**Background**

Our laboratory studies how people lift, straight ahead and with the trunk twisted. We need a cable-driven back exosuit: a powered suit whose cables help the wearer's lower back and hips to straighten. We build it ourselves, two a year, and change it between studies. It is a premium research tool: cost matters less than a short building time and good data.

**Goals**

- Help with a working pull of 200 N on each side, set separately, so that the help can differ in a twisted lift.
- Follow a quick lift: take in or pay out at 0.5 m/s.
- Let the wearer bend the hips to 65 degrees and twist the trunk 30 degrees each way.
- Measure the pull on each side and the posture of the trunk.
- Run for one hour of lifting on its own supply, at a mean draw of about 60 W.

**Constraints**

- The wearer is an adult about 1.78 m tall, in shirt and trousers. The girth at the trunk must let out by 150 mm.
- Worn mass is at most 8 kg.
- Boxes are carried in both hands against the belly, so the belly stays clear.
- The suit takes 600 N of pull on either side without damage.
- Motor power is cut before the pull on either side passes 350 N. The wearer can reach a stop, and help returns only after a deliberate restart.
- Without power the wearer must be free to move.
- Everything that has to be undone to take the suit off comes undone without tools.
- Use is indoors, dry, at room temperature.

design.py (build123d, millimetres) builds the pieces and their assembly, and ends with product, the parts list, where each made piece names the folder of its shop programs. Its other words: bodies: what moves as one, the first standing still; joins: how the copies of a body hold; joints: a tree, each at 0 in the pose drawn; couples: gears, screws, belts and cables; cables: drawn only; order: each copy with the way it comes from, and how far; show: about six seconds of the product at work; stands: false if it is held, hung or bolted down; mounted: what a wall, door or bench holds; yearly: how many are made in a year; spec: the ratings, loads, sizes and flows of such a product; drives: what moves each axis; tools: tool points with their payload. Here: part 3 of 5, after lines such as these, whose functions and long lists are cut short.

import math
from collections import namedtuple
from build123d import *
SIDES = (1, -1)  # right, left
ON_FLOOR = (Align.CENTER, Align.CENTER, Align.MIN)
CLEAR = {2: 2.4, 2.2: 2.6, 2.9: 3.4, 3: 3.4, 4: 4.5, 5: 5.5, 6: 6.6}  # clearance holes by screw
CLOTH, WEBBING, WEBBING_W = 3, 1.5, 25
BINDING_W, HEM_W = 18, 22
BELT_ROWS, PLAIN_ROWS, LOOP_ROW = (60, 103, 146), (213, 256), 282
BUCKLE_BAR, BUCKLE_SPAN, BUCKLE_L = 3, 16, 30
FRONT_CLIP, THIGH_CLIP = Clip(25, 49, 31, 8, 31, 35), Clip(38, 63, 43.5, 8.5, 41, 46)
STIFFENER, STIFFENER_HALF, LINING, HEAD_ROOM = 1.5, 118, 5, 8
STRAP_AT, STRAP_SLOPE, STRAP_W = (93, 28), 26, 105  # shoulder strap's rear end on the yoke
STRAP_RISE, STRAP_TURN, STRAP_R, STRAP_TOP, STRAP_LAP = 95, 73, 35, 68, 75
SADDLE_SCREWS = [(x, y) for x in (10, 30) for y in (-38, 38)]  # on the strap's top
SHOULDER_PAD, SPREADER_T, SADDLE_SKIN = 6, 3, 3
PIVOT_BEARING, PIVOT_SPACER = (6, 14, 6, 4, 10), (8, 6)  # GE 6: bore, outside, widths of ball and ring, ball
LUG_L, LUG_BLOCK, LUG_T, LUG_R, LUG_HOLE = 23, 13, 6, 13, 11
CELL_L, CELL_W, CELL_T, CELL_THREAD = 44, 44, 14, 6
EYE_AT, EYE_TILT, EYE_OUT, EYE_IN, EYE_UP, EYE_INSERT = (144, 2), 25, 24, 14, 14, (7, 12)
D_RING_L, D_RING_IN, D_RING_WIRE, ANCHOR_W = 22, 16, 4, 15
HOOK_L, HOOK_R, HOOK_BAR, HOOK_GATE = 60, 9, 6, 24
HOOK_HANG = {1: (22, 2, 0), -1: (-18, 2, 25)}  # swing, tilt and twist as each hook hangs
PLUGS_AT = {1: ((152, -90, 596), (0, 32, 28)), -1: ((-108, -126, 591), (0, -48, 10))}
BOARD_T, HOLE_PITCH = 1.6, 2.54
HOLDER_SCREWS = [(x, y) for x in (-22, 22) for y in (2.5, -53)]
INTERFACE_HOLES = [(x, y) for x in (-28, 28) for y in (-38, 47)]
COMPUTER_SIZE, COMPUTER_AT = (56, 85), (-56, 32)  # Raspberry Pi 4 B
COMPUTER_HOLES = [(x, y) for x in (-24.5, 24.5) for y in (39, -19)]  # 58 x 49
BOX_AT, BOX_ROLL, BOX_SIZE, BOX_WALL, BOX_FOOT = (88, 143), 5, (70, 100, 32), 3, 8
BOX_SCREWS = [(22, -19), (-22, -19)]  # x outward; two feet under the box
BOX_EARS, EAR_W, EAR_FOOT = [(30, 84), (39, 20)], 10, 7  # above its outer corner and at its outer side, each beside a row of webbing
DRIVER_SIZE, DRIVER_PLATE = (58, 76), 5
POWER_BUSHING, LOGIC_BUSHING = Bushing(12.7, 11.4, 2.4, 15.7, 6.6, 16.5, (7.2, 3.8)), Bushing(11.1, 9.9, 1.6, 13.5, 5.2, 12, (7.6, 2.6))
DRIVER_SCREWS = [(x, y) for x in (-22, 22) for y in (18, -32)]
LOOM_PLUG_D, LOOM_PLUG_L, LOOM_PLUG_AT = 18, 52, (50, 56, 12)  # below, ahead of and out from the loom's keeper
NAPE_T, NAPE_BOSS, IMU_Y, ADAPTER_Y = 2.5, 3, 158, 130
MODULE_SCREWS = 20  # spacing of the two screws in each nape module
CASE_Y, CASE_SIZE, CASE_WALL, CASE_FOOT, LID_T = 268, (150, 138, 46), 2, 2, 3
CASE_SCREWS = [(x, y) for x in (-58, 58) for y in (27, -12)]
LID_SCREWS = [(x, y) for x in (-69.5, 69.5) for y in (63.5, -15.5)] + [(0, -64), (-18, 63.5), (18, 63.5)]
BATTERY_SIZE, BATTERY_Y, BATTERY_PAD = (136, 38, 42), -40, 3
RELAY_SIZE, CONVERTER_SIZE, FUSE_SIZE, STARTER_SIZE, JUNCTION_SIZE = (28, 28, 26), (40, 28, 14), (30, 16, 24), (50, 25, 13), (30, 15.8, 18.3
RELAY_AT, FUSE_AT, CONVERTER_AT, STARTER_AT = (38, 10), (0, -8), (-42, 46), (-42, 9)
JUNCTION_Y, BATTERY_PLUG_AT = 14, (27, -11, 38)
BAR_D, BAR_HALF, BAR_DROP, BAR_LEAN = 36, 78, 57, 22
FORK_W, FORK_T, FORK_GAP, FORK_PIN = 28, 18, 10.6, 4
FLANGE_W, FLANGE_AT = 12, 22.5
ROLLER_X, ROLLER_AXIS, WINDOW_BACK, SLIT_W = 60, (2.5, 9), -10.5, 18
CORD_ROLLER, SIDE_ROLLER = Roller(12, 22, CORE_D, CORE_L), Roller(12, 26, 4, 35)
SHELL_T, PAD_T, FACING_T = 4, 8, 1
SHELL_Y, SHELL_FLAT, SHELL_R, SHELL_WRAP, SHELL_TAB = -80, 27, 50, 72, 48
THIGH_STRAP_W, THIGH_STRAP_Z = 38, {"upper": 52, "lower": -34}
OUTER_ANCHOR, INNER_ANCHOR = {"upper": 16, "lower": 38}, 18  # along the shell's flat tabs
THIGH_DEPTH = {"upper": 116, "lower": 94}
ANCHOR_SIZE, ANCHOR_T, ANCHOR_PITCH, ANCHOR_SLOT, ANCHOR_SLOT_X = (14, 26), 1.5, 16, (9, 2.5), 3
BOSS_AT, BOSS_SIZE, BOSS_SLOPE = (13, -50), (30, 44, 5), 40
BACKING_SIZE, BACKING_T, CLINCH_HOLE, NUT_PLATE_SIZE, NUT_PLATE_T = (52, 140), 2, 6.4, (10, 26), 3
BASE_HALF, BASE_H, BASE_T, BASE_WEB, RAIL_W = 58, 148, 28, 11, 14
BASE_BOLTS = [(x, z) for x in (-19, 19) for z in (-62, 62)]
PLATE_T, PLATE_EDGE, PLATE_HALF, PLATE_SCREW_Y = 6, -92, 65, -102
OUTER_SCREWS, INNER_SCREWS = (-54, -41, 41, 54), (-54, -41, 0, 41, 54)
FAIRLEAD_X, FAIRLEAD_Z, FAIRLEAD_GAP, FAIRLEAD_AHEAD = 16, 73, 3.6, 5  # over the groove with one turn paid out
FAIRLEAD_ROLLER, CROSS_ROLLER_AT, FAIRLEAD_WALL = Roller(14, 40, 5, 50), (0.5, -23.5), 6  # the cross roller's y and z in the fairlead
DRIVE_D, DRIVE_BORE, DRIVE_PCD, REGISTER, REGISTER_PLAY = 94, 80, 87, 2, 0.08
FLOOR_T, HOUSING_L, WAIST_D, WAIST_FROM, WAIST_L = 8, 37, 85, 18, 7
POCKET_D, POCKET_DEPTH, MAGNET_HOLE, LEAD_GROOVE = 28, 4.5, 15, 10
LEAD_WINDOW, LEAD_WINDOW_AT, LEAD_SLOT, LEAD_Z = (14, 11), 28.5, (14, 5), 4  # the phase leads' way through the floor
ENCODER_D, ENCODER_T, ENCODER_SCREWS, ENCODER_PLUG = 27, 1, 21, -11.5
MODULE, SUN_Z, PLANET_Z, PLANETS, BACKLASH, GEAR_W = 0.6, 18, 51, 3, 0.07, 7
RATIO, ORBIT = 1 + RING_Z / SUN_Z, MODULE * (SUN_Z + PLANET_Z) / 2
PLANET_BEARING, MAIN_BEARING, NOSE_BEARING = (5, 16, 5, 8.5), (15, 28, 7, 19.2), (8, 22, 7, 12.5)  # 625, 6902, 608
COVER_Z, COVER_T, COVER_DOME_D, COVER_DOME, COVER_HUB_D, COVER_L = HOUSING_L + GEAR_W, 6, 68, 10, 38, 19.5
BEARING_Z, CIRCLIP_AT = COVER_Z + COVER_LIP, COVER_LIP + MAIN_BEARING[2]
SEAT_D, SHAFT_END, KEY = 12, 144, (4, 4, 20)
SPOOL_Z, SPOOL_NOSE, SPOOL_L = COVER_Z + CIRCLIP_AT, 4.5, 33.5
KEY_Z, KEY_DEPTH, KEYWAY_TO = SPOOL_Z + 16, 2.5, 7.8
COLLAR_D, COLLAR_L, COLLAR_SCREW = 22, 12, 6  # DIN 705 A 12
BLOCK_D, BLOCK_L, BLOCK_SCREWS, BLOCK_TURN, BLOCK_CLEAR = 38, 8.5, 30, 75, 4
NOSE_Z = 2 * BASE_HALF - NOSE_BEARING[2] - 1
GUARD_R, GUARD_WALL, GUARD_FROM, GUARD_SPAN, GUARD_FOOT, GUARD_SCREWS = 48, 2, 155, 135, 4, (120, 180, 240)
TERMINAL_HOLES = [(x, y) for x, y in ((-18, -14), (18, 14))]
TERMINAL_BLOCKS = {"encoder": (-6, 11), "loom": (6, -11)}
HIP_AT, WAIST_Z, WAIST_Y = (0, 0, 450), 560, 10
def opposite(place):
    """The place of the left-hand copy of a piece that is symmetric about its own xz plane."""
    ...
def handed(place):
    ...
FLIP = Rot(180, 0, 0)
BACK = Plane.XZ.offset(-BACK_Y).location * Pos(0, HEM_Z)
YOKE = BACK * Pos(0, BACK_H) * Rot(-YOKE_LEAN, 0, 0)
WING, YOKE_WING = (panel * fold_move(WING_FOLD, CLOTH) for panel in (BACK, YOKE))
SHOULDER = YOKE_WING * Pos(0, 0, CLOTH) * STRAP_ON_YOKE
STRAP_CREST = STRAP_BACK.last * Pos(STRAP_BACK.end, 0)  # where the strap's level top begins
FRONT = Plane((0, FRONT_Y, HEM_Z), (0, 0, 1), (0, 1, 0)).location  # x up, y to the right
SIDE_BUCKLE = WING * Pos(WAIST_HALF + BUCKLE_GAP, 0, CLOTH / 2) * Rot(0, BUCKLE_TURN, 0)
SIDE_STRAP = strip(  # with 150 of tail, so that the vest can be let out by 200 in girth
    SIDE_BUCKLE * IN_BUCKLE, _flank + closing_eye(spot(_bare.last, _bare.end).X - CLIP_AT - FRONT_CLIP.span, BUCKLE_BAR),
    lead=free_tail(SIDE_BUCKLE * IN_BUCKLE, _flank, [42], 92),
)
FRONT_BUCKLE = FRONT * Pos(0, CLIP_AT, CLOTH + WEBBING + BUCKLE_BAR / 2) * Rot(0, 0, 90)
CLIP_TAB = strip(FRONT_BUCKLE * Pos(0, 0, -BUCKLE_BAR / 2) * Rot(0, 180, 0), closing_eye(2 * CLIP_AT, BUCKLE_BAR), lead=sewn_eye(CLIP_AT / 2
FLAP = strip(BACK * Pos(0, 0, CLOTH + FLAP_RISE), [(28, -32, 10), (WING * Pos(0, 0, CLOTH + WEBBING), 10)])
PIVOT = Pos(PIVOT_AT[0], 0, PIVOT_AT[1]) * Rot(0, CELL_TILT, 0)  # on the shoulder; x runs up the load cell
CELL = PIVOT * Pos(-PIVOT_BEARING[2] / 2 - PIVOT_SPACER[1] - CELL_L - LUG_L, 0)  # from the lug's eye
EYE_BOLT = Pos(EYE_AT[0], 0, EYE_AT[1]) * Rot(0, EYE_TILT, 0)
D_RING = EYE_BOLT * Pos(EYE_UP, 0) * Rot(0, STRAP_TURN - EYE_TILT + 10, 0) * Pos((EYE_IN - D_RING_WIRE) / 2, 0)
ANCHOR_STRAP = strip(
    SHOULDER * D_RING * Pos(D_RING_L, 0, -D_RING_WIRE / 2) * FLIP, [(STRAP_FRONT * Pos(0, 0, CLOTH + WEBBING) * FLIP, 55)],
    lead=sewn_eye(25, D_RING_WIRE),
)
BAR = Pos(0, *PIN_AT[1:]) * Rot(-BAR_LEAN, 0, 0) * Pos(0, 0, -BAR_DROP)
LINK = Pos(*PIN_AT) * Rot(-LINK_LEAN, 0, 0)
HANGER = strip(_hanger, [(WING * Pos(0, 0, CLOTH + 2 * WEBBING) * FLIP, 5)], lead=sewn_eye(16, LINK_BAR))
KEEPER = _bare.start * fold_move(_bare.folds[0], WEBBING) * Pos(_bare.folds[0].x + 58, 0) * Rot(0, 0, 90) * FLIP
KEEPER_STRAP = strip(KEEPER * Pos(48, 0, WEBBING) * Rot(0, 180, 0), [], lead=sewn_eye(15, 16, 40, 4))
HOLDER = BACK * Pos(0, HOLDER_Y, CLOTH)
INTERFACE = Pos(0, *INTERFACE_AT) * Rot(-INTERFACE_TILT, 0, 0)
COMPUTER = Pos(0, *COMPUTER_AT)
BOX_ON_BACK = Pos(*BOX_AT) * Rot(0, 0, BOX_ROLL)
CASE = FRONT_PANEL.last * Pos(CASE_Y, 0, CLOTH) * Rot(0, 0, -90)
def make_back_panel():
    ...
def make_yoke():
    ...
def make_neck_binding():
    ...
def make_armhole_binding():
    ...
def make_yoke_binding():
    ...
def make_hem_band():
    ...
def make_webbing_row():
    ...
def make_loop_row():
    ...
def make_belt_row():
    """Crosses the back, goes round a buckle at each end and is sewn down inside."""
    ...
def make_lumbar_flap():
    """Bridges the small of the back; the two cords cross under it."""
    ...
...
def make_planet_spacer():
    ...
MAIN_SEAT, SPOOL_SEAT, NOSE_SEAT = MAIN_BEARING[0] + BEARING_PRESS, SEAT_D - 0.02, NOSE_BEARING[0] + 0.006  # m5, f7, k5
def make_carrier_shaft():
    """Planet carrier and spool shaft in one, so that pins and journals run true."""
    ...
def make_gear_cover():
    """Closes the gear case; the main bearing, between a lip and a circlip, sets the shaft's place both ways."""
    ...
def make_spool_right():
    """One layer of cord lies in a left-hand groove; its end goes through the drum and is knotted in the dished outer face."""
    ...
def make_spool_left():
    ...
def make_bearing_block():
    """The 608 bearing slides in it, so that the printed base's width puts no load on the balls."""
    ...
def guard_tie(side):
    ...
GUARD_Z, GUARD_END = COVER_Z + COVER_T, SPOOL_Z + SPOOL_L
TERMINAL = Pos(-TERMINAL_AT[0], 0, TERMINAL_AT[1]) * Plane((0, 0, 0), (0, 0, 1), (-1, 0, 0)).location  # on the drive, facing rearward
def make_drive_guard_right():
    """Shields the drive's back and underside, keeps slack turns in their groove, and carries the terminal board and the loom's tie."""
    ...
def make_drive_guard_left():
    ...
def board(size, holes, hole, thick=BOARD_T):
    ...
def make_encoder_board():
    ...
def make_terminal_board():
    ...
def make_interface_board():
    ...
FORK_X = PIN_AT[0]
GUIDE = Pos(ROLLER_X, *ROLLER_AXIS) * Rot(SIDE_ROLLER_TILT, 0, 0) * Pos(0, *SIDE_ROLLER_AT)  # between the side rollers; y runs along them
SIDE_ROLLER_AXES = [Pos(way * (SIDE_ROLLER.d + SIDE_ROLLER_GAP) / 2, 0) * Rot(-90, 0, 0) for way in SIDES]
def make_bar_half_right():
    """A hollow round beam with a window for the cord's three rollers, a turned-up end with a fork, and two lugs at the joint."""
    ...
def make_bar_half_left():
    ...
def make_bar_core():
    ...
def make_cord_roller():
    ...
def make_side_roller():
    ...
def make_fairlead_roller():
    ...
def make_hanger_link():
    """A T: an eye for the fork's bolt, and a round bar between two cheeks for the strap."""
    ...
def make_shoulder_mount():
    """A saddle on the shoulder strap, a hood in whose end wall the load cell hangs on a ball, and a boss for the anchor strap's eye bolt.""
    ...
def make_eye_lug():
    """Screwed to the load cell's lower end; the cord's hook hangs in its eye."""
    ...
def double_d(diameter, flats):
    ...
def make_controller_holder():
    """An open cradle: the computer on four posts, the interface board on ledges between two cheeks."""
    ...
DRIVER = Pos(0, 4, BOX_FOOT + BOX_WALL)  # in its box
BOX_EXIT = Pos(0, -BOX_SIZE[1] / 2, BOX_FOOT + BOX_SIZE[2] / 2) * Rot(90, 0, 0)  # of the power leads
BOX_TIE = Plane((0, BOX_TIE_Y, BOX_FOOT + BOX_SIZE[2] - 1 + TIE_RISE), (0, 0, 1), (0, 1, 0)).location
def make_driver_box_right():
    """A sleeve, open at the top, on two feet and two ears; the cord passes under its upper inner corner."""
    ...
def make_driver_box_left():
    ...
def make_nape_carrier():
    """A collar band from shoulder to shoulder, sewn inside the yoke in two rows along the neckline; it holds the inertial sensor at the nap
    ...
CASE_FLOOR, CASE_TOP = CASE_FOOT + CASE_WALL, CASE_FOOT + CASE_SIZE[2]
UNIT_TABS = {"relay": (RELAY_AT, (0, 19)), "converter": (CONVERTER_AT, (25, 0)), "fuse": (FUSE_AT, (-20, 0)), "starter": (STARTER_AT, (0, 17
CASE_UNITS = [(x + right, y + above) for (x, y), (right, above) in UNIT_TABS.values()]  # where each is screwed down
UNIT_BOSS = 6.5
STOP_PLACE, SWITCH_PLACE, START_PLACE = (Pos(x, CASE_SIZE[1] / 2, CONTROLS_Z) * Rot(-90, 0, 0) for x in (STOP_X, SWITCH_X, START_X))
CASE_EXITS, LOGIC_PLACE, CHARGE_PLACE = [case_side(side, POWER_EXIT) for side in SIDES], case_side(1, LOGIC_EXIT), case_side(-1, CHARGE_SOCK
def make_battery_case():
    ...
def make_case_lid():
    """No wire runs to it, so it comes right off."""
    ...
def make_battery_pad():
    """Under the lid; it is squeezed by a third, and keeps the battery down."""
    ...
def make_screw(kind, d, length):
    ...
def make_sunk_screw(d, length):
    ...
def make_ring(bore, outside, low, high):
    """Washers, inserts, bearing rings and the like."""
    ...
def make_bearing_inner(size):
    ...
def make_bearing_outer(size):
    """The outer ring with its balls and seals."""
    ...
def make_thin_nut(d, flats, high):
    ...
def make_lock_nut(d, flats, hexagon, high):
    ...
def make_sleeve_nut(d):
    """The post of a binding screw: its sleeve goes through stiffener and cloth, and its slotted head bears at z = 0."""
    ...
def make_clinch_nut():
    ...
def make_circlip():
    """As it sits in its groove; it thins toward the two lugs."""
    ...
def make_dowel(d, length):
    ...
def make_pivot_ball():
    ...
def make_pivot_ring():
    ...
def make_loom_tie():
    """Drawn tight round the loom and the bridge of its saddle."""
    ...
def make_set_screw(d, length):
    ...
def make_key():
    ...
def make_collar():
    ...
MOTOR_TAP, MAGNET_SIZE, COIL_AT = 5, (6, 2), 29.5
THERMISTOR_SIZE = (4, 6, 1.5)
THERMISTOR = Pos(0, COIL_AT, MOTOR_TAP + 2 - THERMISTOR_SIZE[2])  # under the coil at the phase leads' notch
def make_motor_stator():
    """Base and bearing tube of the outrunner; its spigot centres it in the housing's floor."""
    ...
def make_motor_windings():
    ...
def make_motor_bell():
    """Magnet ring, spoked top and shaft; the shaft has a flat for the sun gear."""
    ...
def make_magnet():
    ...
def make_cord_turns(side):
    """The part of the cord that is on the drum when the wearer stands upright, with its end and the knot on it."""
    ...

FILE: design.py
def make_ladder_buckle(strap):
    """Two fixed bars, and a lip that pinches the strap's tail."""
    inner, lip = strap + 1, BUCKLE_BAR / 2 + WEBBING
    with BuildPart() as buckle:
        with BuildSketch(Plane.XZ.offset(inner / 2)) as rail:
            Polygon((-3, -3), (BUCKLE_L - 6, -3), (BUCKLE_L, lip), (BUCKLE_L, lip + 2.5), (-3, 4), align=None)
            fillet(rail.vertices(), 1.2)
        extrude(amount=3)
        mirror(about=Plane.XZ)
        with BuildSketch(Plane.XZ):
            with Locations((0, 0), (BUCKLE_SPAN, 0)):
                Circle(BUCKLE_BAR / 2)
            with Locations((BUCKLE_L - 4.5, lip + 1)):
                Rectangle(7, 2)
        extrude(amount=inner / 2, both=True)
    return buckle.part


CLIP_BACK, CLIP_END, CLIP_WALL = -BUCKLE_BAR / 2 - WEBBING, 2.5, 1.4


def make_clip_socket(size):
    """The half of a side-release buckle whose bar, on the origin, is sewn in; fingers reach the prongs through its sides."""
    mouth = size.socket - CLIP_END
    with BuildPart() as socket:
        with BuildSketch(Plane.XY.offset(CLIP_BACK)):
            with Locations((mouth - size.socket / 2, 0)):
                RectangleRounded(size.socket, size.width, 2)
            Rectangle(10, size.strap + 1, mode=Mode.SUBTRACT)
            with Locations(*[(0.55 * mouth, way * 0.6 * size.width) for way in SIDES]):
                Ellipse(0.22 * size.socket, 0.25 * size.width, mode=Mode.SUBTRACT)
        extrude(amount=size.high)
        Cylinder(BUCKLE_BAR / 2, size.strap + 1, rotation=(90, 0, 0))
        with Locations((mouth, 0, CLIP_BACK + CLIP_WALL)):
            Box(mouth - 7, size.width - 5, size.high - 2 * CLIP_WALL, align=(Align.MAX, Align.CENTER, Align.MIN), mode=Mode.SUBTRACT)
    return socket.part


def make_clip_plug(size):
    """Two barbed prongs and a guide, and a ladder lock's bar and lip."""
    mouth, end, arm = size.socket - CLIP_END + 0.1, size.length - CLIP_END, size.width / 2 - 4.2
    with BuildPart() as plug:
        with BuildSketch(Plane.XY.offset(CLIP_BACK)):
            with Locations(((mouth + end) / 2, 0)):
                RectangleRounded(end - mouth, size.width, 1)
            with Locations((mouth + 2.5, 0)):
                Rectangle(size.length, size.strap + 1, align=(Align.MIN, Align.CENTER), mode=Mode.SUBTRACT)
        extrude(amount=size.high)
        with BuildSketch(Plane.XY.offset(CLIP_BACK + CLIP_WALL + 0.2)):
            with Locations(*[(mouth, y) for y in (-arm, 0, arm)]):
                Rectangle(mouth - 9, 3, align=(Align.MAX, Align.CENTER))
            with Locations(*[(0.55 * mouth, way * (0.4 * size.width - 0.3)) for way in SIDES]):
                Ellipse(0.14 * size.socket, 0.1 * size.width)
        extrude(amount=size.high - 2 * CLIP_WALL - 0.4)
        with BuildSketch(Plane.XZ):
            with Locations((size.span, 0)):
                Circle(BUCKLE_BAR / 2)
            with Locations((end - 4, 1 - CLIP_BACK)):
                Rectangle(6, 2)
        extrude(amount=(size.strap + 1) / 2, both=True)
    return plug.part


CELL_TAP = 9


def make_load_cell():
    """An S-shaped tension cell, tapped M6 at each end."""
    with BuildPart() as cell:
        with BuildSketch() as outline:
            RectangleRounded(CELL_L, CELL_W, 2)
            for way in SIDES:
                with Locations((way * (CELL_L / 2 - CELL_TAP - 3.5), way * 7)):
                    SlotOverall(CELL_W - 4, 3, rotation=90, mode=Mode.SUBTRACT)
            Circle(4, mode=Mode.SUBTRACT)
        extrude(amount=CELL_T / 2, both=True)
        with Locations(*[Pos(way * CELL_L / 2, 0, 0) * Rot(0, -90 * way, 0) for way in SIDES]):
            Cylinder(CELL_THREAD / 2, CELL_TAP, align=ON_FLOOR, mode=Mode.SUBTRACT)
    return cell.part


EYE_SHANK, STUD_L = 15, 12


def make_stud():
    with BuildPart() as stud:
        Cylinder(CELL_THREAD / 2, STUD_L)
        chamfer(stud.edges().filter_by(GeomType.CIRCLE), 0.6)
    return stud.part


def make_eye_bolt():
    with BuildPart() as bolt:
        revolved((0, -EYE_SHANK), (2.4, -EYE_SHANK), (CELL_THREAD / 2, 0.6 - EYE_SHANK), (CELL_THREAD / 2, 0), (7, 0), (7, 2.5), (2, 5), (0, 5))
        with Locations(Pos(0, 0, EYE_UP) * Rot(90, 0, 0)):
            Torus((EYE_OUT + EYE_IN) / 4, (EYE_OUT - EYE_IN) / 4)
    return bolt.part


def make_d_ring():
    """Hangs captive in the eye bolt; the crown of its bow lies on the origin."""
    r = (D_RING_IN + D_RING_WIRE) / 2
    with BuildPart() as ring:
        with BuildLine():
            Line((D_RING_L, r), (r, r))
            CenterArc((r, 0), r, 90, 180)
            Line((r, -r), (D_RING_L, -r))
        with BuildSketch(Plane.YZ.offset(D_RING_L)):
            with Locations((r, 0)):
                Circle(D_RING_WIRE / 2)
        sweep()
        with Locations(Pos(D_RING_L, 0, 0) * Rot(90, 0, 0)):
            Cylinder(D_RING_WIRE / 2, 2 * r + 4)
            with Locations((0, 0, r), (0, 0, -r)):
                Cylinder(3, D_RING_WIRE + 0.4)
    return ring.part


def make_snap_hook():
    """A loop of round bar, open where its gate sits; the lug bears in its upper bow at the origin, the cord pulls to +x."""
    r, low = HOOK_R + HOOK_BAR / 2, HOOK_L - HOOK_R - 2 * HOOK_BAR
    with BuildPart() as hook:
        with BuildLine():
            CenterArc((HOOK_R, 0), r, 90, 180)
            Line((HOOK_R, -r), (low, -r))
            CenterArc((low, 0), r, -90, 180)
            Line((low, r), (HOOK_R + HOOK_GATE, r))
        with BuildSketch(Plane.YZ.offset(HOOK_R)):
            with Locations((r, 0)):
                Circle(HOOK_BAR / 2)
        sweep()
    return hook.part


def make_hook_gate():
    """Sprung shut, on the side away from the wearer's back."""
    with BuildPart() as gate:
        with Locations(Pos(HOOK_R, HOOK_R + HOOK_BAR / 2, 0) * Rot(0, 90, 0)):
            Cylinder(HOOK_BAR / 2, HOOK_GATE, align=ON_FLOOR)
    return gate.part


def make_computer_board():
    return board(COMPUTER_SIZE, COMPUTER_HOLES, 2.7)


USB_X, PORTS_H, HEADER_X = (-19, -1), 16, 24.5


def make_computer_ports():
    """Two stacks of USB sockets, the network socket and the processor's lid."""
    end = -COMPUTER_SIZE[1] / 2 - 2
    with BuildPart() as ports:
        for x, wide, long, high in [(x, 14.5, 17.5, PORTS_H) for x in USB_X] + [(18, 16, 21, 13.5)]:
            with Locations((x, end, 0)):
                Box(wide, long, high, align=(Align.CENTER, Align.MIN, Align.MIN))
        with Locations(*[(x, end, z) for x in USB_X for z in (4, 12)], (18, end, 6)):
            Box(12.5, 18, 5, mode=Mode.SUBTRACT)
        with Locations((3, 13, 0)):
            Box(15, 15, 2.4, align=ON_FLOOR)
        with Locations(*[(-25, y, 0) for y in (31, 16.5, 3)]):
            Box(7, 8, 3.2, align=ON_FLOOR)
    return ports.part


def make_computer_header():
    with BuildPart() as header:
        with Locations((HEADER_X, 10, 0)):
            Box(5, 50.8, 2.5, align=ON_FLOOR)
            with GridLocations(2.54, 0, 2, 1):
                Box(0.64, 49, 8.5, align=ON_FLOOR)
        with Locations((3, -6, 0), (-10, -15, 0)):
            Box(12, 9, 1.2, align=ON_FLOOR)
    return header.part


def make_module(size):
    with BuildPart() as module:
        add(board(size, [(way * MODULE_SCREWS / 2, 0) for way in SIDES], 2.6))
        with Locations((0, 2, BOARD_T)):
            Box(5, 4, 1.1, align=ON_FLOOR)
        with Locations((0, 2 - size[1] / 2, BOARD_T)):
            Box(15, 2.5, 2.5, align=ON_FLOOR)
    return module.part


def make_driver():
    """A three-phase motor controller on its heat plate, with its sockets."""
    with BuildPart() as driver:
        Box(*DRIVER_SIZE, DRIVER_PLATE, align=ON_FLOOR)
        with Locations((0, 0, DRIVER_PLATE)):
            Box(DRIVER_SIZE[0] - 6, DRIVER_SIZE[1] - 8, 2, align=ON_FLOOR)
            with Locations((0, 0, 2)):
                Box(*DRIVER_SIZE, BOARD_T, align=ON_FLOOR)
            with Locations((0, -2, 2 + BOARD_T)):
                Box(46, 10, 7, align=ON_FLOOR)
            with Locations((0, -32, 2 + BOARD_T)):
                Box(20, 9, 7, align=ON_FLOOR)
        blind_holes(DRIVER_SCREWS, 0, 3, DRIVER_PLATE - 0.5)
    return driver.part


def make_driver_capacitors():
    with BuildPart() as capacitors:
        with Locations(*[Pos(x, 32, DRIVER_PLATE + 2 + BOARD_T + 6.25) * Rot(90, 0, 0) for x in (-15, 0, 15)]):
            Cylinder(6.25, 25)
    return capacitors.part


def make_terminal_block(poles):
    with BuildPart() as block:
        with BuildSketch(Plane.YZ):
            Polygon((-3.1, 0), (3.1, 0), (3.1, 5.5), (2, 8.5), (-2, 8.5), (-3.1, 5.5), align=None)
        extrude(amount=(poles * 2.54 + 0.5) / 2, both=True)
        with GridLocations(2.54, 0, poles, 1):
            with Locations((0, 0, 8.5)):
                Cylinder(0.95, 3, mode=Mode.SUBTRACT)
            with Locations((0, 3.1, 2.8)):
                Box(1.7, 5, 2.4, mode=Mode.SUBTRACT)
    return block.part


def make_power_plug():
    """A mated pair of two-pole plugs as one piece"""
    with BuildPart() as plug:
        with Locations((-9, 0, 0)):
            Box(20, 13, 8)
        with Locations((9, 0, 0)):
            Box(18, 16, 9)
        fillet(plug.edges().filter_by(Axis.X), 1.5)
    return plug.part


def make_loom_plug():
    """A mated, keyed pair with its locking ring, as one piece"""
    with BuildPart() as plug:
        Cylinder(LOOM_PLUG_D / 2 - 1, LOOM_PLUG_L)
        chamfer(plug.edges().filter_by(GeomType.CIRCLE), 1)
        Cylinder(LOOM_PLUG_D / 2, 12)
    return plug.part


def make_bushing(size):
    """Its halves close on a flat lead, and its barb snaps behind the wall."""
    neck, tail = size.hole / 2 - 0.1, size.length - size.head_t
    with BuildPart() as bushing:
        revolved((0, 0), (neck, 0), (neck, -size.panel - 0.1), (neck + 0.6, -size.panel - 0.1), (neck - 0.8, -tail), (0, -tail))
        Box(2 * size.hole, size.flats - 0.2, 2 * size.length, mode=Mode.INTERSECT)
        extrude(double_d(size.head, size.flats + 2.4), size.head_t)
        with BuildSketch():
            SlotOverall(*size.cord)
        extrude(amount=size.length, both=True, mode=Mode.SUBTRACT)
        Box(2 * size.hole, 0.3, tail, align=(Align.CENTER, Align.CENTER, Align.MAX), mode=Mode.SUBTRACT)
    return bushing.part


def make_charge_socket():
    with BuildPart() as socket:
        revolved((0, -13), (3.25, -13), (3.25, -8), (4, -8), (4, 0), (5, 0), (5, 2), (2.8, 2), (2.8, -7), (1, -7), (1, 1), (0, 1))
    return socket.part


def make_grommet():
    with BuildPart() as grommet:
        for length, extra in ((-6, 0.3), (1.5, 2.4)):
            with BuildSketch():
                SlotOverall(*[size + extra for size in LEAD_SLOT])
                SlotOverall(*[size - 1.6 for size in LEAD_SLOT], mode=Mode.SUBTRACT)
            extrude(amount=length)
    return grommet.part


def make_block(size, radius=2):
    with BuildPart() as block:
        Box(*size, align=ON_FLOOR)
        fillet(block.edges().filter_by(Axis.Z), radius)
    return block.part


def make_tabbed_unit(size, tab):
    """A closed unit with a tab for one screw, at 'tab' from its middle."""
    with BuildPart() as unit:
        add(make_block(size))
        with BuildSketch(Plane.XY.offset(UNIT_BOSS)):
            with Locations((tab[0] / 2, tab[1] / 2)):
                SlotCenterToCenter(math.hypot(*tab), 8, rotation=math.degrees(math.atan2(tab[1], tab[0])))
            with Locations(tab):
                Circle(CLEAR[2.9] / 2, mode=Mode.SUBTRACT)
        extrude(amount=2)
    return unit.part


def make_rocker_switch():
    with BuildPart() as switch:
        Box(21, 15, 2, align=ON_FLOOR)
        Box(19, 12.7, 11, align=(Align.CENTER, Align.CENTER, Align.MAX))
        with Locations((-3.5, 0, -14), (3.5, 0, -14)):
            Box(0.8, 4.8, 6.2)
        with BuildSketch(Plane.XZ):
            Polygon((-8.3, 2), (8.3, 2), (8.3, 5), (0, 3), (-8.3, 3), align=None)
        extrude(amount=5, both=True)
    return switch.part


def make_start_body():
    with BuildPart() as body:
        revolved((0, -18), (5, -18), (5, -12), (6, -12), (6, 0), (7, 0), (7, 0.7), (6.2, 1.5), (4.6, 1.5), (4.6, -2.6), (0, -2.6))
        with Locations((-2.5, 0, -20.5), (2.5, 0, -20.5)):
            Box(0.5, 2.2, 5)
    return body.part


def make_start_button():
    with BuildPart() as button:
        revolved((0, -1), (4.5, -1), (4.5, 1.5), (4.2, 1.8), (0, 1.8))
    return button.part


def make_start_nut():
    with BuildPart() as nut:
        with BuildSketch(Plane.XY.offset(-CASE_WALL)):
            RegularPolygon(7, 6, major_radius=False)
            Circle(6.04, mode=Mode.SUBTRACT)
        extrude(amount=-3)
    return nut.part


def make_stop_body():
    with BuildPart() as body:
        revolved((0, -9.5), (8, -9.5), (8, 0), (10, 0), (10, 4), (9, 5), (6.7, 5), (6.7, 0), (0, 0))
    return body.part


def make_stop_head():
    with BuildPart() as head:
        with Locations((0, 0, 13)):
            Cylinder(15, 14, align=ON_FLOOR)
        fillet(head.edges().group_by(Axis.Z)[-1], 7)
        with Locations((0, 0, 4.2)):
            Cylinder(6.56, 10, align=ON_FLOOR)
    return head.part


def make_stop_contacts():
    with BuildPart() as contacts:
        with Locations((0, 0, -28)):
            add(make_block((20, 20, 18.5)))
        with Locations((0, 0, -31)):
            with GridLocations(8.8, 13.3, 2, 2):
                Box(2.8, 0.5, 6)
    return contacts.part


def form_section(place, half, back, front, full=2.4):
    points = [
        Vector(
            half * math.copysign(abs(math.cos(t)) ** (2 / full), math.cos(t)),
            (front + back) / 2 + (front - back) / 2 * math.copysign(abs(math.sin(t)) ** (2 / full), math.sin(t)),
        )
        for t in (k * math.pi / 8 for k in range(16))
    ]
    return place * Face(Wire([Edge.make_spline(points, periodic=True, parameters=list(range(17)))]))


CHEST_ROWS = [  # z, half width, back, front
    (WAIST_Z, 152, -90, 114), (630, 146, -92, 116), (700, 146, -93, 117), (770, 160, -93, 117), (840, 178, -93, 106), (905, 190, -89, 88),
    (955, 186, -78, 74), (990, 150, -68, 62), (1020, 104, -58, 60), (1042, 70, -46, 72), (1070, 58, -36, 86), (1110, 58, -26, 96),
]
ARMS = {1: ((192, -6, 918), (237, -40, 800)), -1: ((-200, 6, 918), (-255, -30, 798))}


def make_form_chest():
    with BuildPart() as chest:
        loft([form_section(Pos(0, 0, z), *row, 2.4 if z < 1030 else 2) for z, *row in CHEST_ROWS])
        for shoulder, sleeve in ARMS.values():
            place = Plane(shoulder, z_dir=Vector(sleeve) - Vector(shoulder)).location
            add(place * make_sleeve((Vector(sleeve) - Vector(shoulder)).length))
        for strap in handed(SHOULDER):
            add(strap * STRAP_CREST * Pos(STRAP_TOP / 2, 0, -SPREADER_T - SHOULDER_PAD) * make_shoulder())
    return chest.part


def make_shoulder():
    with BuildPart(mode=Mode.PRIVATE) as shoulder:
        Box(STRAP_TOP + 36, STRAP_W + 20, 70, align=(Align.CENTER, Align.CENTER, Align.MAX))
        fillet(shoulder.edges(), 30)
    return shoulder.part


def make_sleeve(length, radius=60):
    with BuildPart(mode=Mode.PRIVATE) as sleeve:
        with BuildSketch(Plane.XZ):
            with BuildLine():
                CenterArc((0, 0), radius, -90, 90)
                Polyline((radius, 0), (radius - 2, length), (0, length), (0, -radius))
            make_face()
        revolve(axis=Axis.Z)
    return sleeve.part


def hips():
    """The seat is round about the hips' axis, so that it turns in the tops of the legs."""
    with BuildPart(mode=Mode.PRIVATE) as seat:
        with BuildSketch(Plane.XY.offset(HIP_AT[2])):
            with BuildLine():
                Spline((-180, 0), (-172, 45), (-148, 88), (-100, 116), (0, 126), (95, 116), (140, 88), (164, 45), (172, 0))
                Line((172, 0), (-180, 0))
            make_face()
        revolve(axis=Axis(HIP_AT, (1, 0, 0)))
    return seat.part


def make_form_pelvis():
    with BuildPart() as pelvis:
        add(hips())
        split(bisect_by=Plane.XY.offset(WAIST_Z - 1), keep=Keep.BOTTOM)
        loft([form_section(Pos(0, 0, z), *row) for z, *row in ((HIP_AT[2] + 10, 160, -100, 100), (510, 160, -98, 110), CHEST_ROWS[0])])
    return pelvis.part


KNEES = {1: (158, 28, 0), -1: (-205, 0, 0)}

def make_form_leg(side):
    cuff, back = CUFFS[side], SHELL_Y + PAD_T + FACING_T
    with BuildPart() as leg:
        loft(
            [
                form_section(Pos(KNEES[side]), 62, -64, 64, 2),
                form_section(cuff * Pos(0, 0, -120), 73, back + 3, 84, 2.2),
                form_section(cuff * Pos(0, 0, -40), 81, back, THIGH_DEPTH["lower"] - 1, 2.3),
                form_section(cuff * Pos(0, 0, 50), 82, back, THIGH_DEPTH["upper"] - 1, 2.3),
                form_section(Pos(side * 82 - 8, 0, HIP_AT[2] - 25), 80, -85, 100, 2.2),
            ]
        )
        add(hips(), mode=Mode.SUBTRACT)
    return max(leg.solids(), key=lambda solid: solid.volume)


# ================================================================ Places of the copies
def at(places, points, z=0, turn=Location()):
    """For each place, one copy at each point."""
    return [place * Pos(x, y, z) * turn for place in places for x, y in points]


def up(places, z=0, turn=Location()):
    return at(places, [(0, 0)], z, turn)


CUFF_AT, WINCH_AT = [CUFFS[side] for side in SIDES], [WINCHES[side] for side in SIDES]
SHELL_AT, DRIVE_AT = up(CUFF_AT, 0, SHELL), up(WINCH_AT, 0, DRIVE)
BACKING_AT = up(SHELL_AT, 0, FLIP)
LEVELS = {level: [winch * Pos(0, 0, side * z) for side, winch in zip(SIDES, WINCH_AT)] for level, z in THIGH_STRAP_Z.items()}
STRAP_LEVELS = [(level, LEVELS[level][k]) for k in (0, 1) for level in LEVELS]
ANCHOR_AT = [place * tab for level, place in STRAP_LEVELS for tab in (OUTER_TAB * Pos(OUTER_ANCHOR[level], 0, WEBBING), INNER_TAB * Pos(INNER_ANCHOR, 0, WEBBING))]
BOSS_PLACES = [winch * Pos(0, 0, side * BOSS_AT[1]) * OUTER_TAB * Pos(BOSS_AT[0], 0) for side, winch in zip(SIDES, WINCH_AT)]
NUT_PLATE_AT = up(ANCHOR_AT, -WEBBING - SHELL_T, FLIP) + up(BOSS_PLACES, -SHELL_T, FLIP)
FAIRLEAD_AT = [WINCH_AT[0] * FAIRLEAD, WINCH_AT[1] * Pos(FAIRLEAD_X, FAIRLEAD.position.Y, -FAIRLEAD_Z) * Rot(0, 180, 0)]
FAIRLEAD_ROLLER_AT = [fairlead * axis for fairlead in FAIRLEAD_AT for axis in (*FAIRLEAD_AXES, CROSS_AXIS)]
OUTER_PLATE_AT = up(DRIVE_AT, 2 * BASE_HALF)
INNER_PLATE_AT = [CUFFS[1] * DRIVE * Pos(0, 0, -PLATE_T), CUFFS[-1] * DRIVE * Pos(0, 0, 2 * BASE_HALF)]


def on_inner_plates(points, depth=0):
    return at(INNER_PLATE_AT[:1], points, depth, FLIP) + at(INNER_PLATE_AT[1:], points, PLATE_T - depth)


INNER_FEET = INNER_PLATE_HOLES[: len(INNER_SCREWS)]
PLANET_AT = [drive * Rot(0, 0, k * 360 / PLANETS) * Pos(ORBIT, 0, HOUSING_L) for drive in DRIVE_AT for k in range(PLANETS)]
PLANET_BEARING_AT = up(PLANET_AT, PIN_SEAT - PLANET_BEARING[2])
GUARD_BOLTS = [[polar(DRIVE_PCD / 2, side * angle) for angle in GUARD_SCREWS] for side in SIDES]
COVER_BOLTS = [[p for p in CASE_HOLES if min(math.dist(p, q) for q in taken) > 1] for taken in GUARD_BOLTS]
TERMINAL_PLACES = [drive * TERMINAL * Rot(0, 0, 90 + 90 * side) for side, drive in zip(SIDES, DRIVE_AT)]  # the loom's block upward
STATOR_AT = [drive * Pos(0, 0, FLOOR_T) * Rot(0, 0, 90 - 90 * side) for side, drive in zip(SIDES, DRIVE_AT)]  # leads upward
GROMMET_AT = at(STATOR_AT, [(0, DRIVE_D / 2)], LEAD_Z - FLOOR_T, Rot(-90, 0, 0))
ENCODER_AT = up(DRIVE_AT, POCKET_DEPTH - ENCODER_T)
SHOULDER_AT = handed(SHOULDER)
CREST_AT, CELL_AT = up(SHOULDER_AT, 0, STRAP_CREST), up(SHOULDER_AT, 0, CELL)
ALONG_X = Rot(0, 90, 0)
PIVOT_PLACES, EYE_PLACES = up(SHOULDER_AT, 0, PIVOT * ALONG_X), up(SHOULDER_AT, 0, EYE_BOLT * ALONG_X)
FRONT_BUCKLE_AT = [Pos(0, 0, y) * place for y in BELT_ROWS for place in handed(FRONT_BUCKLE)]
THIGH_BUCKLE_AT = [place * THIGH_BUCKLE for _, place in STRAP_LEVELS]
KEEPER_AT = [Pos(0, 0, BELT_ROWS[0]) * place for place in handed(KEEPER)]
LOOM_PLUG_PLACES = [keeper * Pos(LOOM_PLUG_AT[0], side * LOOM_PLUG_AT[1], LOOM_PLUG_AT[2]) * Rot(-90 * side, 0, 0) for side, keeper in zip(SIDES, KEEPER_AT)]
HOOK_AT = [
    cell * Rot(0, 0, 180 + swing) * Pos(LUG_HOLE / 2 - 0.6 - abs(twist) / 23, 0) * Rot(90 + twist, 0, 0) * Pos(HOOK_R, 0) * Rot(0, 0, tilt) * Pos(-HOOK_R, 0)
    for cell, (swing, tilt, twist) in zip(CELL_AT, HOOK_HANG.values())
]
BOX_AT_BACK = [place * Rot(0, 0, -90) for place in handed(WING * Pos(0, 0, CLOTH) * BOX_ON_BACK * Rot(0, 0, 90))]
DRIVER_AT = up(BOX_AT_BACK, 0, DRIVER)
EAR_AT = [box * Pos(side * x, y) for side, box in zip(SIDES, BOX_AT_BACK) for x, y in BOX_EARS]
INTERFACE_PLACE, COMPUTER_PLACE = HOLDER * INTERFACE, HOLDER * COMPUTER
MODULE_AT = [YOKE * Pos(0, y, NAPE_BOSS) for y in (IMU_Y, ADAPTER_Y)]
BUSHING_AT = up(BOX_AT_BACK, 0, BOX_EXIT) + [CASE * place for place in CASE_EXITS]
TIE_AT = [drive * guard_tie(side) for side, drive in zip(SIDES, DRIVE_AT)] + up(BOX_AT_BACK, 0, BOX_TIE)
LID = CASE * Pos(0, 0, CASE_TOP)
STOP, SWITCH, START = (CASE * place for place in (STOP_PLACE, SWITCH_PLACE, START_PLACE))
BATTERY_PLUG = CASE * Pos(BATTERY_PLUG_AT) * Rot(90, 0, 0)
JUNCTION = CASE * Pos(0, JUNCTION_Y, CASE_FLOOR)
PLUG_PLACES = [Pos(*place) * Rot(0, 0, turn[2]) * Rot(0, turn[1], 0) * Rot(90, 0, 0) for place, turn in PLUGS_AT.values()]
FORK_AT = [BAR * Pos(side * FORK_X, 0, BAR_DROP) * Rot(0, side * 90, 0) for side in SIDES]
FLANGE_BOLTS = [BAR * Pos(0, 0, way * FLANGE_AT) * ALONG_X for way in SIDES]
ROLLER_AT = [BAR * Pos(side * ROLLER_X, *ROLLER_AXIS) * ALONG_X for side in SIDES]
GUIDE_AT = [BAR * Pos(shift, 0, 0) * GUIDE for shift in (0, -2 * ROLLER_X)]
SIDE_ROLLER_PLACES = [guide * axis for guide in GUIDE_AT for axis in SIDE_ROLLER_AXES]


def many(piece, places):
    return [place * piece for place in places]


def tapping(length, d=2.9):
    return make_screw("TAPPING", d, length)


if __name__ == "__main__":
    assembly = Compound(children=[
        BACK * make_back_panel(),  # Back panel-1
        YOKE * make_yoke(),  # Yoke-1
        YOKE * Pos(0, 0, CLOTH) * make_neck_binding(),  # Neck binding-1
        *many(make_armhole_binding(), [WING * Pos(0, 0, CLOTH), opposite(WING * Pos(0, 0, CLOTH + WEBBING)) * FLIP]),  # Armhole binding
        *many(make_yoke_binding(), [YOKE_WING * Pos(0, 0, CLOTH), opposite(YOKE_WING * Pos(0, 0, CLOTH + WEBBING)) * FLIP]),  # Yoke binding
        BACK * Pos(0, HEM_W / 2, CLOTH) * make_hem_band(),  # Hem band-1
        *many(make_belt_row(), at([BACK], [(0, y) for y in BELT_ROWS], CLOTH)),  # Belt row
        *many(make_webbing_row(), at([BACK], [(0, y) for y in PLAIN_ROWS], CLOTH)),  # Webbing row
        BACK * Pos(0, LOOP_ROW, CLOTH) * make_loop_row(),  # Loop row-1
        FLAP.start * make_lumbar_flap(),  # Lumbar flap-1
        BACK * Pos(0, 0, -STIFFENER) * make_back_stiffener(),  # Back stiffener-1
        BACK * Pos(0, 0, -STIFFENER - LINING) * make_back_pad(),  # Back pad-1
        *many(make_ladder_buckle(WEBBING_W), [Pos(0, 0, y) * place for y in BELT_ROWS for place in handed(SIDE_BUCKLE)]),  # Side buckle
        *many(make_side_strap(), [Pos(0, 0, y) * place for y in BELT_ROWS for place in handed(SIDE_STRAP.start)]),  # Side strap
        *many(make_clip_socket(FRONT_CLIP), FRONT_BUCKLE_AT),  # Front clip socket
        *many(make_clip_plug(FRONT_CLIP), FRONT_BUCKLE_AT),  # Front clip plug
        *many(make_clip_tab(), [Pos(0, 0, y) * CLIP_TAB.start for y in BELT_ROWS]),  # Clip tab
        *many(make_loom_keeper(), [Pos(0, 0, BELT_ROWS[0]) * place for place in handed(KEEPER_STRAP.start)]),  # Loom keeper
        FRONT * make_front_panel(),  # Front panel-1
        CASE * Pos(0, 0, -CLOTH - STIFFENER) * make_front_stiffener(),  # Front stiffener-1
        CASE * Pos(0, 0, -CLOTH - STIFFENER - LINING) * make_chest_pad(),  # Chest pad-1
        *many(make_shoulder_strap(), SHOULDER_AT),  # Shoulder strap
        *many(make_loop_patch(), up(SHOULDER_AT, CLOTH)),  # Loop patch
        *many(make_shoulder_spreader(), up(CREST_AT, -SPREADER_T)),  # Shoulder spreader
        *many(make_shoulder_pad(), up(CREST_AT, -SPREADER_T - SHOULDER_PAD)),  # Shoulder pad
        *many(make_shoulder_mount(), SHOULDER_AT),  # Shoulder mount
        *many(make_ring(4, INSERT_D, -INSERT_L, 0), at(CREST_AT, SADDLE_SCREWS, CLOTH, FLIP)),  # Saddle insert
        *many(make_sunk_screw(4, 12), at(CREST_AT, SADDLE_SCREWS, -SPREADER_T, FLIP)),  # Saddle screw, nylon patch
        *many(make_load_cell(), at(CELL_AT, [(LUG_L + CELL_L / 2, 0)])),  # Load cell
        *many(make_eye_lug(), CELL_AT),  # Eye lug
        *many(make_stud(), at(CELL_AT, [(LUG_L, 0)], 0, ALONG_X)),  # Lug stud, thread lock
        *many(make_ring(CELL_THREAD + 0.2, PIVOT_SPACER[0], -PIVOT_SPACER[1], 0), up(PIVOT_PLACES, -PIVOT_BEARING[2] / 2)),  # Pivot spacer
        *many(make_pivot_ring(), PIVOT_PLACES),  # Pivot ring
        *many(make_pivot_ball(), PIVOT_PLACES),  # Pivot ball
        *many(make_screw("ISO7380", CELL_THREAD, 20), up(PIVOT_PLACES, PIVOT_BEARING[2] / 2)),  # Pivot screw, thread lock
        *many(make_ring(CELL_THREAD, EYE_INSERT[0], -EYE_INSERT[1], 0), EYE_PLACES),  # Eye insert
        *many(make_eye_bolt(), EYE_PLACES),  # Eye bolt, thread lock
        *many(make_d_ring(), up(SHOULDER_AT, 0, D_RING)),  # D-ring
        *many(make_anchor_strap(), handed(ANCHOR_STRAP.start)),  # Anchor strap
        *many(make_snap_hook(), HOOK_AT),  # Cord hook
        *many(make_hook_gate(), HOOK_AT),  # Hook gate
        YOKE * make_nape_carrier(),  # Nape carrier-1
        MODULE_AT[0] * make_module((26, 16)),  # Inertial sensor-1
        MODULE_AT[1] * make_module((26, 22)),  # Bus buffer-1
        *many(tapping(6.5, 2.2), at(MODULE_AT, [(way * MODULE_SCREWS / 2, 0) for way in SIDES], BOARD_T)),  # Module screw
        HOLDER * make_controller_holder(),  # Controller holder-1
        *many(tapping(13), at([HOLDER], HOLDER_SCREWS, -CLOTH - STIFFENER, FLIP)),  # Holder screw
        COMPUTER_PLACE * make_computer_board(),  # Computer-1
        COMPUTER_PLACE * Pos(0, 0, BOARD_T) * make_computer_ports(),  # Computer sockets-1
        COMPUTER_PLACE * Pos(0, 0, BOARD_T) * make_computer_header(),  # Computer header-1
        *many(tapping(6.5, 2.2), at([COMPUTER_PLACE], COMPUTER_HOLES, BOARD_T)),  # Computer screw
        INTERFACE_PLACE * make_interface_board(),  # Interface board-1
        *many(tapping(9.5), at([INTERFACE_PLACE], INTERFACE_HOLES, BOARD_T)),  # Interface screw
        BOX_AT_BACK[0] * make_driver_box_right(),  # Driver box right-1
        BOX_AT_BACK[1] * make_driver_box_left(),  # Driver box left-1
        *many(make_driver(), DRIVER_AT),  # Motor driver
        *many(make_driver_capacitors(), DRIVER_AT),  # Motor driver capacitors
        *many(make_screw("ISO7380", 3, 6), at(DRIVER_AT, DRIVER_SCREWS, -BOX_WALL, FLIP)),  # Driver screw, thread lock
        *many(tapping(13), [box * Pos(side * x, y, -CLOTH - STIFFENER) * FLIP for side, box in zip(SIDES, BOX_AT_BACK) for x, y in BOX_SCREWS]),  # Box screw
        *many(make_screw("ISO7380", 3, 16), up(EAR_AT, BOX_FOOT + BOX_WALL)),  # Ear screw
        *many(make_sleeve_nut(3), up(EAR_AT, -CLOTH - STIFFENER, FLIP)),  # Ear nut
        *many(make_bushing(POWER_BUSHING), BUSHING_AT),  # Lead bushing
        CASE * LOGIC_PLACE * make_bushing(LOGIC_BUSHING),  # Logic lead bushing-1
        *many(make_loom_tie(), TIE_AT),  # Loom tie
        *many(make_power_plug(), PLUG_PLACES + [BATTERY_PLUG]),  # Power plug
        *many(make_loom_plug(), LOOM_PLUG_PLACES),  # Loom plug
        CASE * make_battery_case(),  # Battery case-1
        *many(tapping(13), at([CASE], CASE_SCREWS, -CLOTH - STIFFENER, FLIP)),  # Case screw
        CASE * Pos(0, BATTERY_Y, CASE_FLOOR) * make_block(BATTERY_SIZE, 3),  # Battery-1
        CASE * Pos(*RELAY_AT, CASE_FLOOR) * make_tabbed_unit(RELAY_SIZE, UNIT_TABS["relay"][1]),  # Motor relay-1
        CASE * Pos(*CONVERTER_AT, CASE_FLOOR) * make_tabbed_unit(CONVERTER_SIZE, UNIT_TABS["converter"][1]),  # Converter-1
        CASE * Pos(*FUSE_AT, CASE_FLOOR) * make_tabbed_unit(FUSE_SIZE, UNIT_TABS["fuse"][1]),  # Fuse holder-1
        CASE * Pos(*STARTER_AT, CASE_FLOOR) * make_tabbed_unit(STARTER_SIZE, UNIT_TABS["starter"][1]),  # Soft starter-1
        JUNCTION * make_block(JUNCTION_SIZE, 1),  # Negative junction-1
        CASE * CHARGE_PLACE * make_charge_socket(),  # Charge socket-1
        CASE * CHARGE_PLACE * Pos(0, 0, -CASE_WALL) * FLIP * make_thin_nut(8, 13, 4),  # Charge socket nut-1
        *many(tapping(9.5), at([CASE], CASE_UNITS, CASE_FLOOR + UNIT_BOSS + 2)),  # Unit screw
        LID * make_case_lid(),  # Case lid-1
        LID * Pos(0, BATTERY_Y, -BATTERY_PAD) * make_battery_pad(),  # Battery pad-1
        *many(tapping(13), at([LID], LID_SCREWS, LID_T)),  # Lid screw
        SWITCH * make_rocker_switch(),  # Main switch-1
        START * make_start_body(),  # Start button body-1
        START * make_start_button(),  # Start button-1
        START * make_start_nut(),  # Start button nut-1
        STOP * make_stop_body(),  # Emergency stop button body-1
        STOP * make_stop_head(),  # Emergency stop button head-1
        STOP * make_ring(16, 20, -6, -CASE_WALL),  # Emergency stop button nut-1
        STOP * make_stop_contacts(),  # Emergency stop button contacts-1
        HANGER.start * make_hanger_strap_right(),  # Hanger strap right-1
        opposite(HANGER.start) * make_hanger_strap_left(),  # Hanger strap left-1
        *many(make_hanger_link(), [LINK, Pos(-2 * FORK_X, 0, 0) * LINK]),  # Hanger link
        BAR * make_bar_half_right(),  # Bar half right-1
        BAR * make_bar_half_left(),  # Bar half left-1
        BAR * Pos(0, *ROLLER_AXIS) * ALONG_X * make_bar_core(),  # Bar core-1
        *many(make_cord_roller(), ROLLER_AT),  # Cord roller
        *many(make_side_roller(), SIDE_ROLLER_PLACES),  # Side roller
        *many(make_dowel(SIDE_ROLLER.pin, SIDE_ROLLER.pin_l), up(SIDE_ROLLER_PLACES, -SIDE_ROLLER.pin_l / 2)),  # Side roller pin
        *many(make_screw("ISO4762", 3, 30), up(FLANGE_BOLTS, FLANGE_W)),  # Flange screw
        *many(make_lock_nut(3, 5.5, 2.4, 4), up(FLANGE_BOLTS, -FLANGE_W, FLIP)),  # Flange nut
        *many(make_screw("ISO7380", 4, 35), up(FORK_AT, FORK_W / 2)),  # Fork bolt
        *many(make_lock_nut(4, 7, 3.2, 5), up(FORK_AT, -FORK_W / 2, FLIP)),  # Fork nut
        SHELL_AT[0] * make_thigh_shell_right(),  # Thigh shell right-1
        SHELL_AT[1] * make_thigh_shell_left(),  # Thigh shell left-1
        *many(make_thigh_pad(), up(SHELL_AT, -PAD_T)),  # Thigh pad
        *many(make_pad_facing(), up(SHELL_AT, -PAD_T - FACING_T)),  # Pad facing
        *many(make_backing_plate(), BACKING_AT),  # Backing plate
        *many(make_clinch_nut(), at(BACKING_AT, BASE_BOLTS, BACKING_T)),  # Clinch nut
        *many(make_upper_thigh_strap(), up(LEVELS["upper"], 0, THIGH_STRAPS["upper"].start)),  # Upper thigh strap
        *many(make_lower_thigh_strap(), up(LEVELS["lower"], 0, THIGH_STRAPS["lower"].start)),  # Lower thigh strap
        *many(make_buckle_tab(), [place * BUCKLE_TAB.start for _, place in STRAP_LEVELS]),  # Buckle tab
        *many(make_clip_socket(THIGH_CLIP), THIGH_BUCKLE_AT),  # Thigh buckle socket
        *many(make_clip_plug(THIGH_CLIP), THIGH_BUCKLE_AT),  # Thigh buckle plug
        *many(make_strap_anchor(), ANCHOR_AT),  # Strap anchor
        *many(make_nut_plate(), NUT_PLATE_AT),  # Nut plate
        *many(make_screw("ISO7380", 3, 10), at(ANCHOR_AT, screw_pair(), ANCHOR_T)),  # Strap screw, nylon patch
        *many(make_shell_boss(), BOSS_PLACES),  # Shell boss
        *many(make_screw("ISO7380", 3, 10), at(BOSS_PLACES, screw_pair(), WEBBING + ANCHOR_T)),  # Boss screw, nylon patch
        WINCH_AT[0] * make_winch_base_right(),  # Winch base right-1
        WINCH_AT[1] * make_winch_base_left(),  # Winch base left-1
        *many(make_fairlead_roller(), FAIRLEAD_ROLLER_AT),  # Fairlead roller
        *many(make_dowel(FAIRLEAD_ROLLER.pin, FAIRLEAD_ROLLER.pin_l), up(FAIRLEAD_ROLLER_AT, -FAIRLEAD_ROLLER.pin_l / 2)),  # Fairlead pin
        *many(make_ring(5.3, 10, 0, 1), at(SHELL_AT, BASE_BOLTS, SHELL_T + BASE_WEB)),  # Base washer
        *many(make_screw("ISO7380", 5, 20), at(SHELL_AT, BASE_BOLTS, SHELL_T + BASE_WEB + 1)),  # Base bolt, nylon patch
        *many(make_ring(4, INSERT_D, -INSERT_L, 0), on_inner_plates(INNER_FEET, PLATE_T)),  # Inner insert
        *many(make_ring(4, INSERT_D, -INSERT_L, 0), at(OUTER_PLATE_AT, OUTER_PLATE_HOLES)),  # Outer insert
        *many(make_inner_plate(), INNER_PLATE_AT),  # Inner plate
        *many(make_outer_plate(), OUTER_PLATE_AT),  # Outer plate
        *many(make_screw("ISO7380", 4, 16), on_inner_plates(INNER_FEET)),  # Inner plate screw, thread lock
        *many(make_screw("ISO7380", 4, 16), at(OUTER_PLATE_AT, OUTER_PLATE_HOLES, PLATE_T)),  # Outer plate screw, thread lock
        *many(make_motor_housing(), DRIVE_AT),  # Motor housing
        *many(make_screw("ISO7380", 4, 16), on_inner_plates(HOUSING_HOLES)),  # Housing screw, thread lock
        *many(make_screw("ISO7380", 4, 18), on_inner_plates(MOTOR_HOLES)),  # Motor screw, thread lock
        *many(make_grommet(), GROMMET_AT),  # Lead grommet
        *many(make_encoder_board(), ENCODER_AT),  # Encoder board
        *many(make_screw("ISO7045", 2, 4), at(ENCODER_AT, ENCODER_HOLES, 0, FLIP)),  # Encoder screw, thread lock
        *many(make_magnet(), up(DRIVE_AT, FLOOR_T + 0.7 - MAGNET_SIZE[1])),  # Encoder magnet
        *many(make_motor_stator(), STATOR_AT),  # Motor stator
        *many(make_motor_windings(), up(DRIVE_AT, FLOOR_T)),  # Motor windings
        *many(make_block(THERMISTOR_SIZE, 1), up(STATOR_AT, 0, THERMISTOR)),  # Winding thermistor
        *many(make_motor_bell(), up(DRIVE_AT, FLOOR_T)),  # Motor rotor
        *many(make_sun_gear(), up(DRIVE_AT, HOUSING_L)),  # Sun gear
        *many(make_ring_gear(), up(DRIVE_AT, HOUSING_L)),  # Ring gear
        *many(make_grease_shield(), up(DRIVE_AT, HOUSING_L - REGISTER)),  # Grease shield
        *many(make_planet_gear(), PLANET_AT),  # Planet gear
        *many(make_bearing_outer(PLANET_BEARING), PLANET_BEARING_AT),  # Planet bearing outer
        *many(make_bearing_inner(PLANET_BEARING), PLANET_BEARING_AT),  # Planet bearing inner
        *many(make_planet_pin(), PLANET_BEARING_AT),  # Planet pin
        *many(make_planet_spacer(), up(PLANET_AT, PIN_SEAT)),  # Planet spacer
        *many(make_carrier_shaft(), DRIVE_AT),  # Carrier shaft
        *many(make_gear_cover(), up(DRIVE_AT, COVER_Z)),  # Gear cover
        *many(make_bearing_outer(MAIN_BEARING), up(DRIVE_AT, BEARING_Z)),  # Main bearing outer
        *many(make_bearing_inner(MAIN_BEARING), up(DRIVE_AT, BEARING_Z)),  # Main bearing inner
        *many(make_circlip(), up(DRIVE_AT, SPOOL_Z)),  # Bore circlip
        *many(make_screw("ISO4762", 3, 20), [p for drive, holes in zip(DRIVE_AT, COVER_BOLTS) for p in at([drive], holes, GUARD_Z)]),  # Cover screw, thread lock
        *many(make_key(), at(DRIVE_AT, [(SEAT_D / 2 - KEY_DEPTH, 0)], KEY_Z, ALONG_X)),  # Spool key
        DRIVE_AT[0] * Pos(0, 0, SPOOL_Z) * make_spool_right(),  # Spool right-1

        DRIVE_AT[1] * Pos(0, 0, SPOOL_Z) * make_spool_left(),  # Spool left-1
        DRIVE_AT[0] * Pos(0, 0, SPOOL_Z) * make_cord_turns(1),  # Wound cord right-1
        DRIVE_AT[1] * Pos(0, 0, SPOOL_Z) * make_cord_turns(-1),  # Wound cord left-1
        *many(make_collar(), up(DRIVE_AT, GUARD_END)),  # Shaft collar
        *many(make_set_screw(COLLAR_SCREW, 6), at(DRIVE_AT, [(SPOOL_SEAT / 2 + 6, 0)], GUARD_END + COLLAR_L / 2, ALONG_X)),  # Collar screw, thread lock
        *many(make_bearing_block(), up(OUTER_PLATE_AT, 0, Rot(0, 0, 2 * BLOCK_TURN) * FLIP)),  # Bearing block
        *many(make_bearing_outer(NOSE_BEARING), up(DRIVE_AT, NOSE_Z)),  # Nose bearing outer
        *many(make_bearing_inner(NOSE_BEARING), up(DRIVE_AT, NOSE_Z)),  # Nose bearing inner
        *many(make_screw("ISO7380", 3, 12), at(OUTER_PLATE_AT, BLOCK_HOLES, PLATE_T)),  # Block screw, thread lock
        DRIVE_AT[0] * make_drive_guard_right(),  # Drive guard right-1
        DRIVE_AT[1] * make_drive_guard_left(),  # Drive guard left-1
        *many(make_screw("ISO4762", 3, 25), [p for drive, holes in zip(DRIVE_AT, GUARD_BOLTS) for p in at([drive], holes, GUARD_Z + GUARD_FOOT)]),  # Guard screw, thread lock
        *many(make_terminal_board(), TERMINAL_PLACES),  # Terminal board
        *many(make_terminal_block(5), at(TERMINAL_PLACES, [TERMINAL_BLOCKS["encoder"]], BOARD_T)),  # Encoder terminal
        *many(make_terminal_block(8), at(TERMINAL_PLACES, [TERMINAL_BLOCKS["loom"]], BOARD_T, Rot(0, 0, 180))),  # Loom terminal
        *many(tapping(6.5, 2.2), at(TERMINAL_PLACES, TERMINAL_HOLES, BOARD_T)),  # Terminal screw
        make_form_leg(1),  # Form right leg-1
        make_form_leg(-1),  # Form left leg-1
        make_form_pelvis(),  # Form pelvis-1
        make_form_chest(),  # Form chest-1
    ])


# ================================================================ Pieces
BLACK_CLOTH, BLACK_WEB, BLACK_PRINT = "#2b2c2b plastic", "#1d1e1f plastic", "#303234 plastic"
MADE = {
    ("fabric", BLACK_CLOTH): ["Back panel", "Yoke", "Front panel", "Shoulder strap", "Lumbar flap"],
    ("fabric", BLACK_WEB): [
        "Neck binding", "Armhole binding", "Yoke binding", "Hem band", "Belt row", "Webbing row", "Side strap", "Clip tab", "Loom keeper",
        "Anchor strap", "Hanger strap right", "Hanger strap left", "Upper thigh strap", "Lower thigh strap", "Buckle tab", "Pad facing",
    ],
    ("fabric", "#121213 plastic"): ["Loop row", "Loop patch"],
    ("foam", "#e3c88c plastic"): ["Thigh pad"],
    ("foam", BLACK_WEB): ["Shoulder pad", "Back pad", "Chest pad", "Battery pad"],
    ("PP", BLACK_WEB): ["Back stiffener", "Front stiffener"],
    ("ABS", BLACK_CLOTH): ["Thigh shell right", "Thigh shell left", "Case lid"],
    ("PA12", BLACK_PRINT): [
        "Shoulder mount", "Shoulder spreader", "Nape carrier", "Controller holder", "Driver box right", "Driver box left", "Battery case",
        "Hanger link", "Bar half right", "Bar half left", "Shell boss", "Winch base right", "Winch base left", "Drive guard right",
        "Drive guard left",
    ],
    ("aluminium 6061-T6", "aluminium"): ["Inner plate", "Outer plate", "Bearing block", "Planet spacer", "Nut plate"],
    ("aluminium 6061-T6", "black anodised"): ["Motor housing", "Gear cover", "Spool right", "Spool left", "Eye lug"],
    ("aluminium 5052-H32", "aluminium"): ["Backing plate", "Grease shield"],
    ("alloy steel 42CrMo4", "steel"): ["Sun gear", "Planet gear", "Planet pin", "Carrier shaft"],
    ("aluminium 7075-T6", "black anodised"): ["Ring gear"],
    ("stainless steel 304", "stainless steel"): ["Strap anchor", "Bar core"],
    ("acetal (POM)", "black plastic"): ["Cord roller", "Side roller", "Fairlead roller"],
    ("FR4", "#c8202c plastic"): ["Interface board"],
    ("FR4", "#1f3f94 plastic"): ["Terminal board"],
    ("FR4", "#1c6b3c plastic"): ["Encoder board"],
}
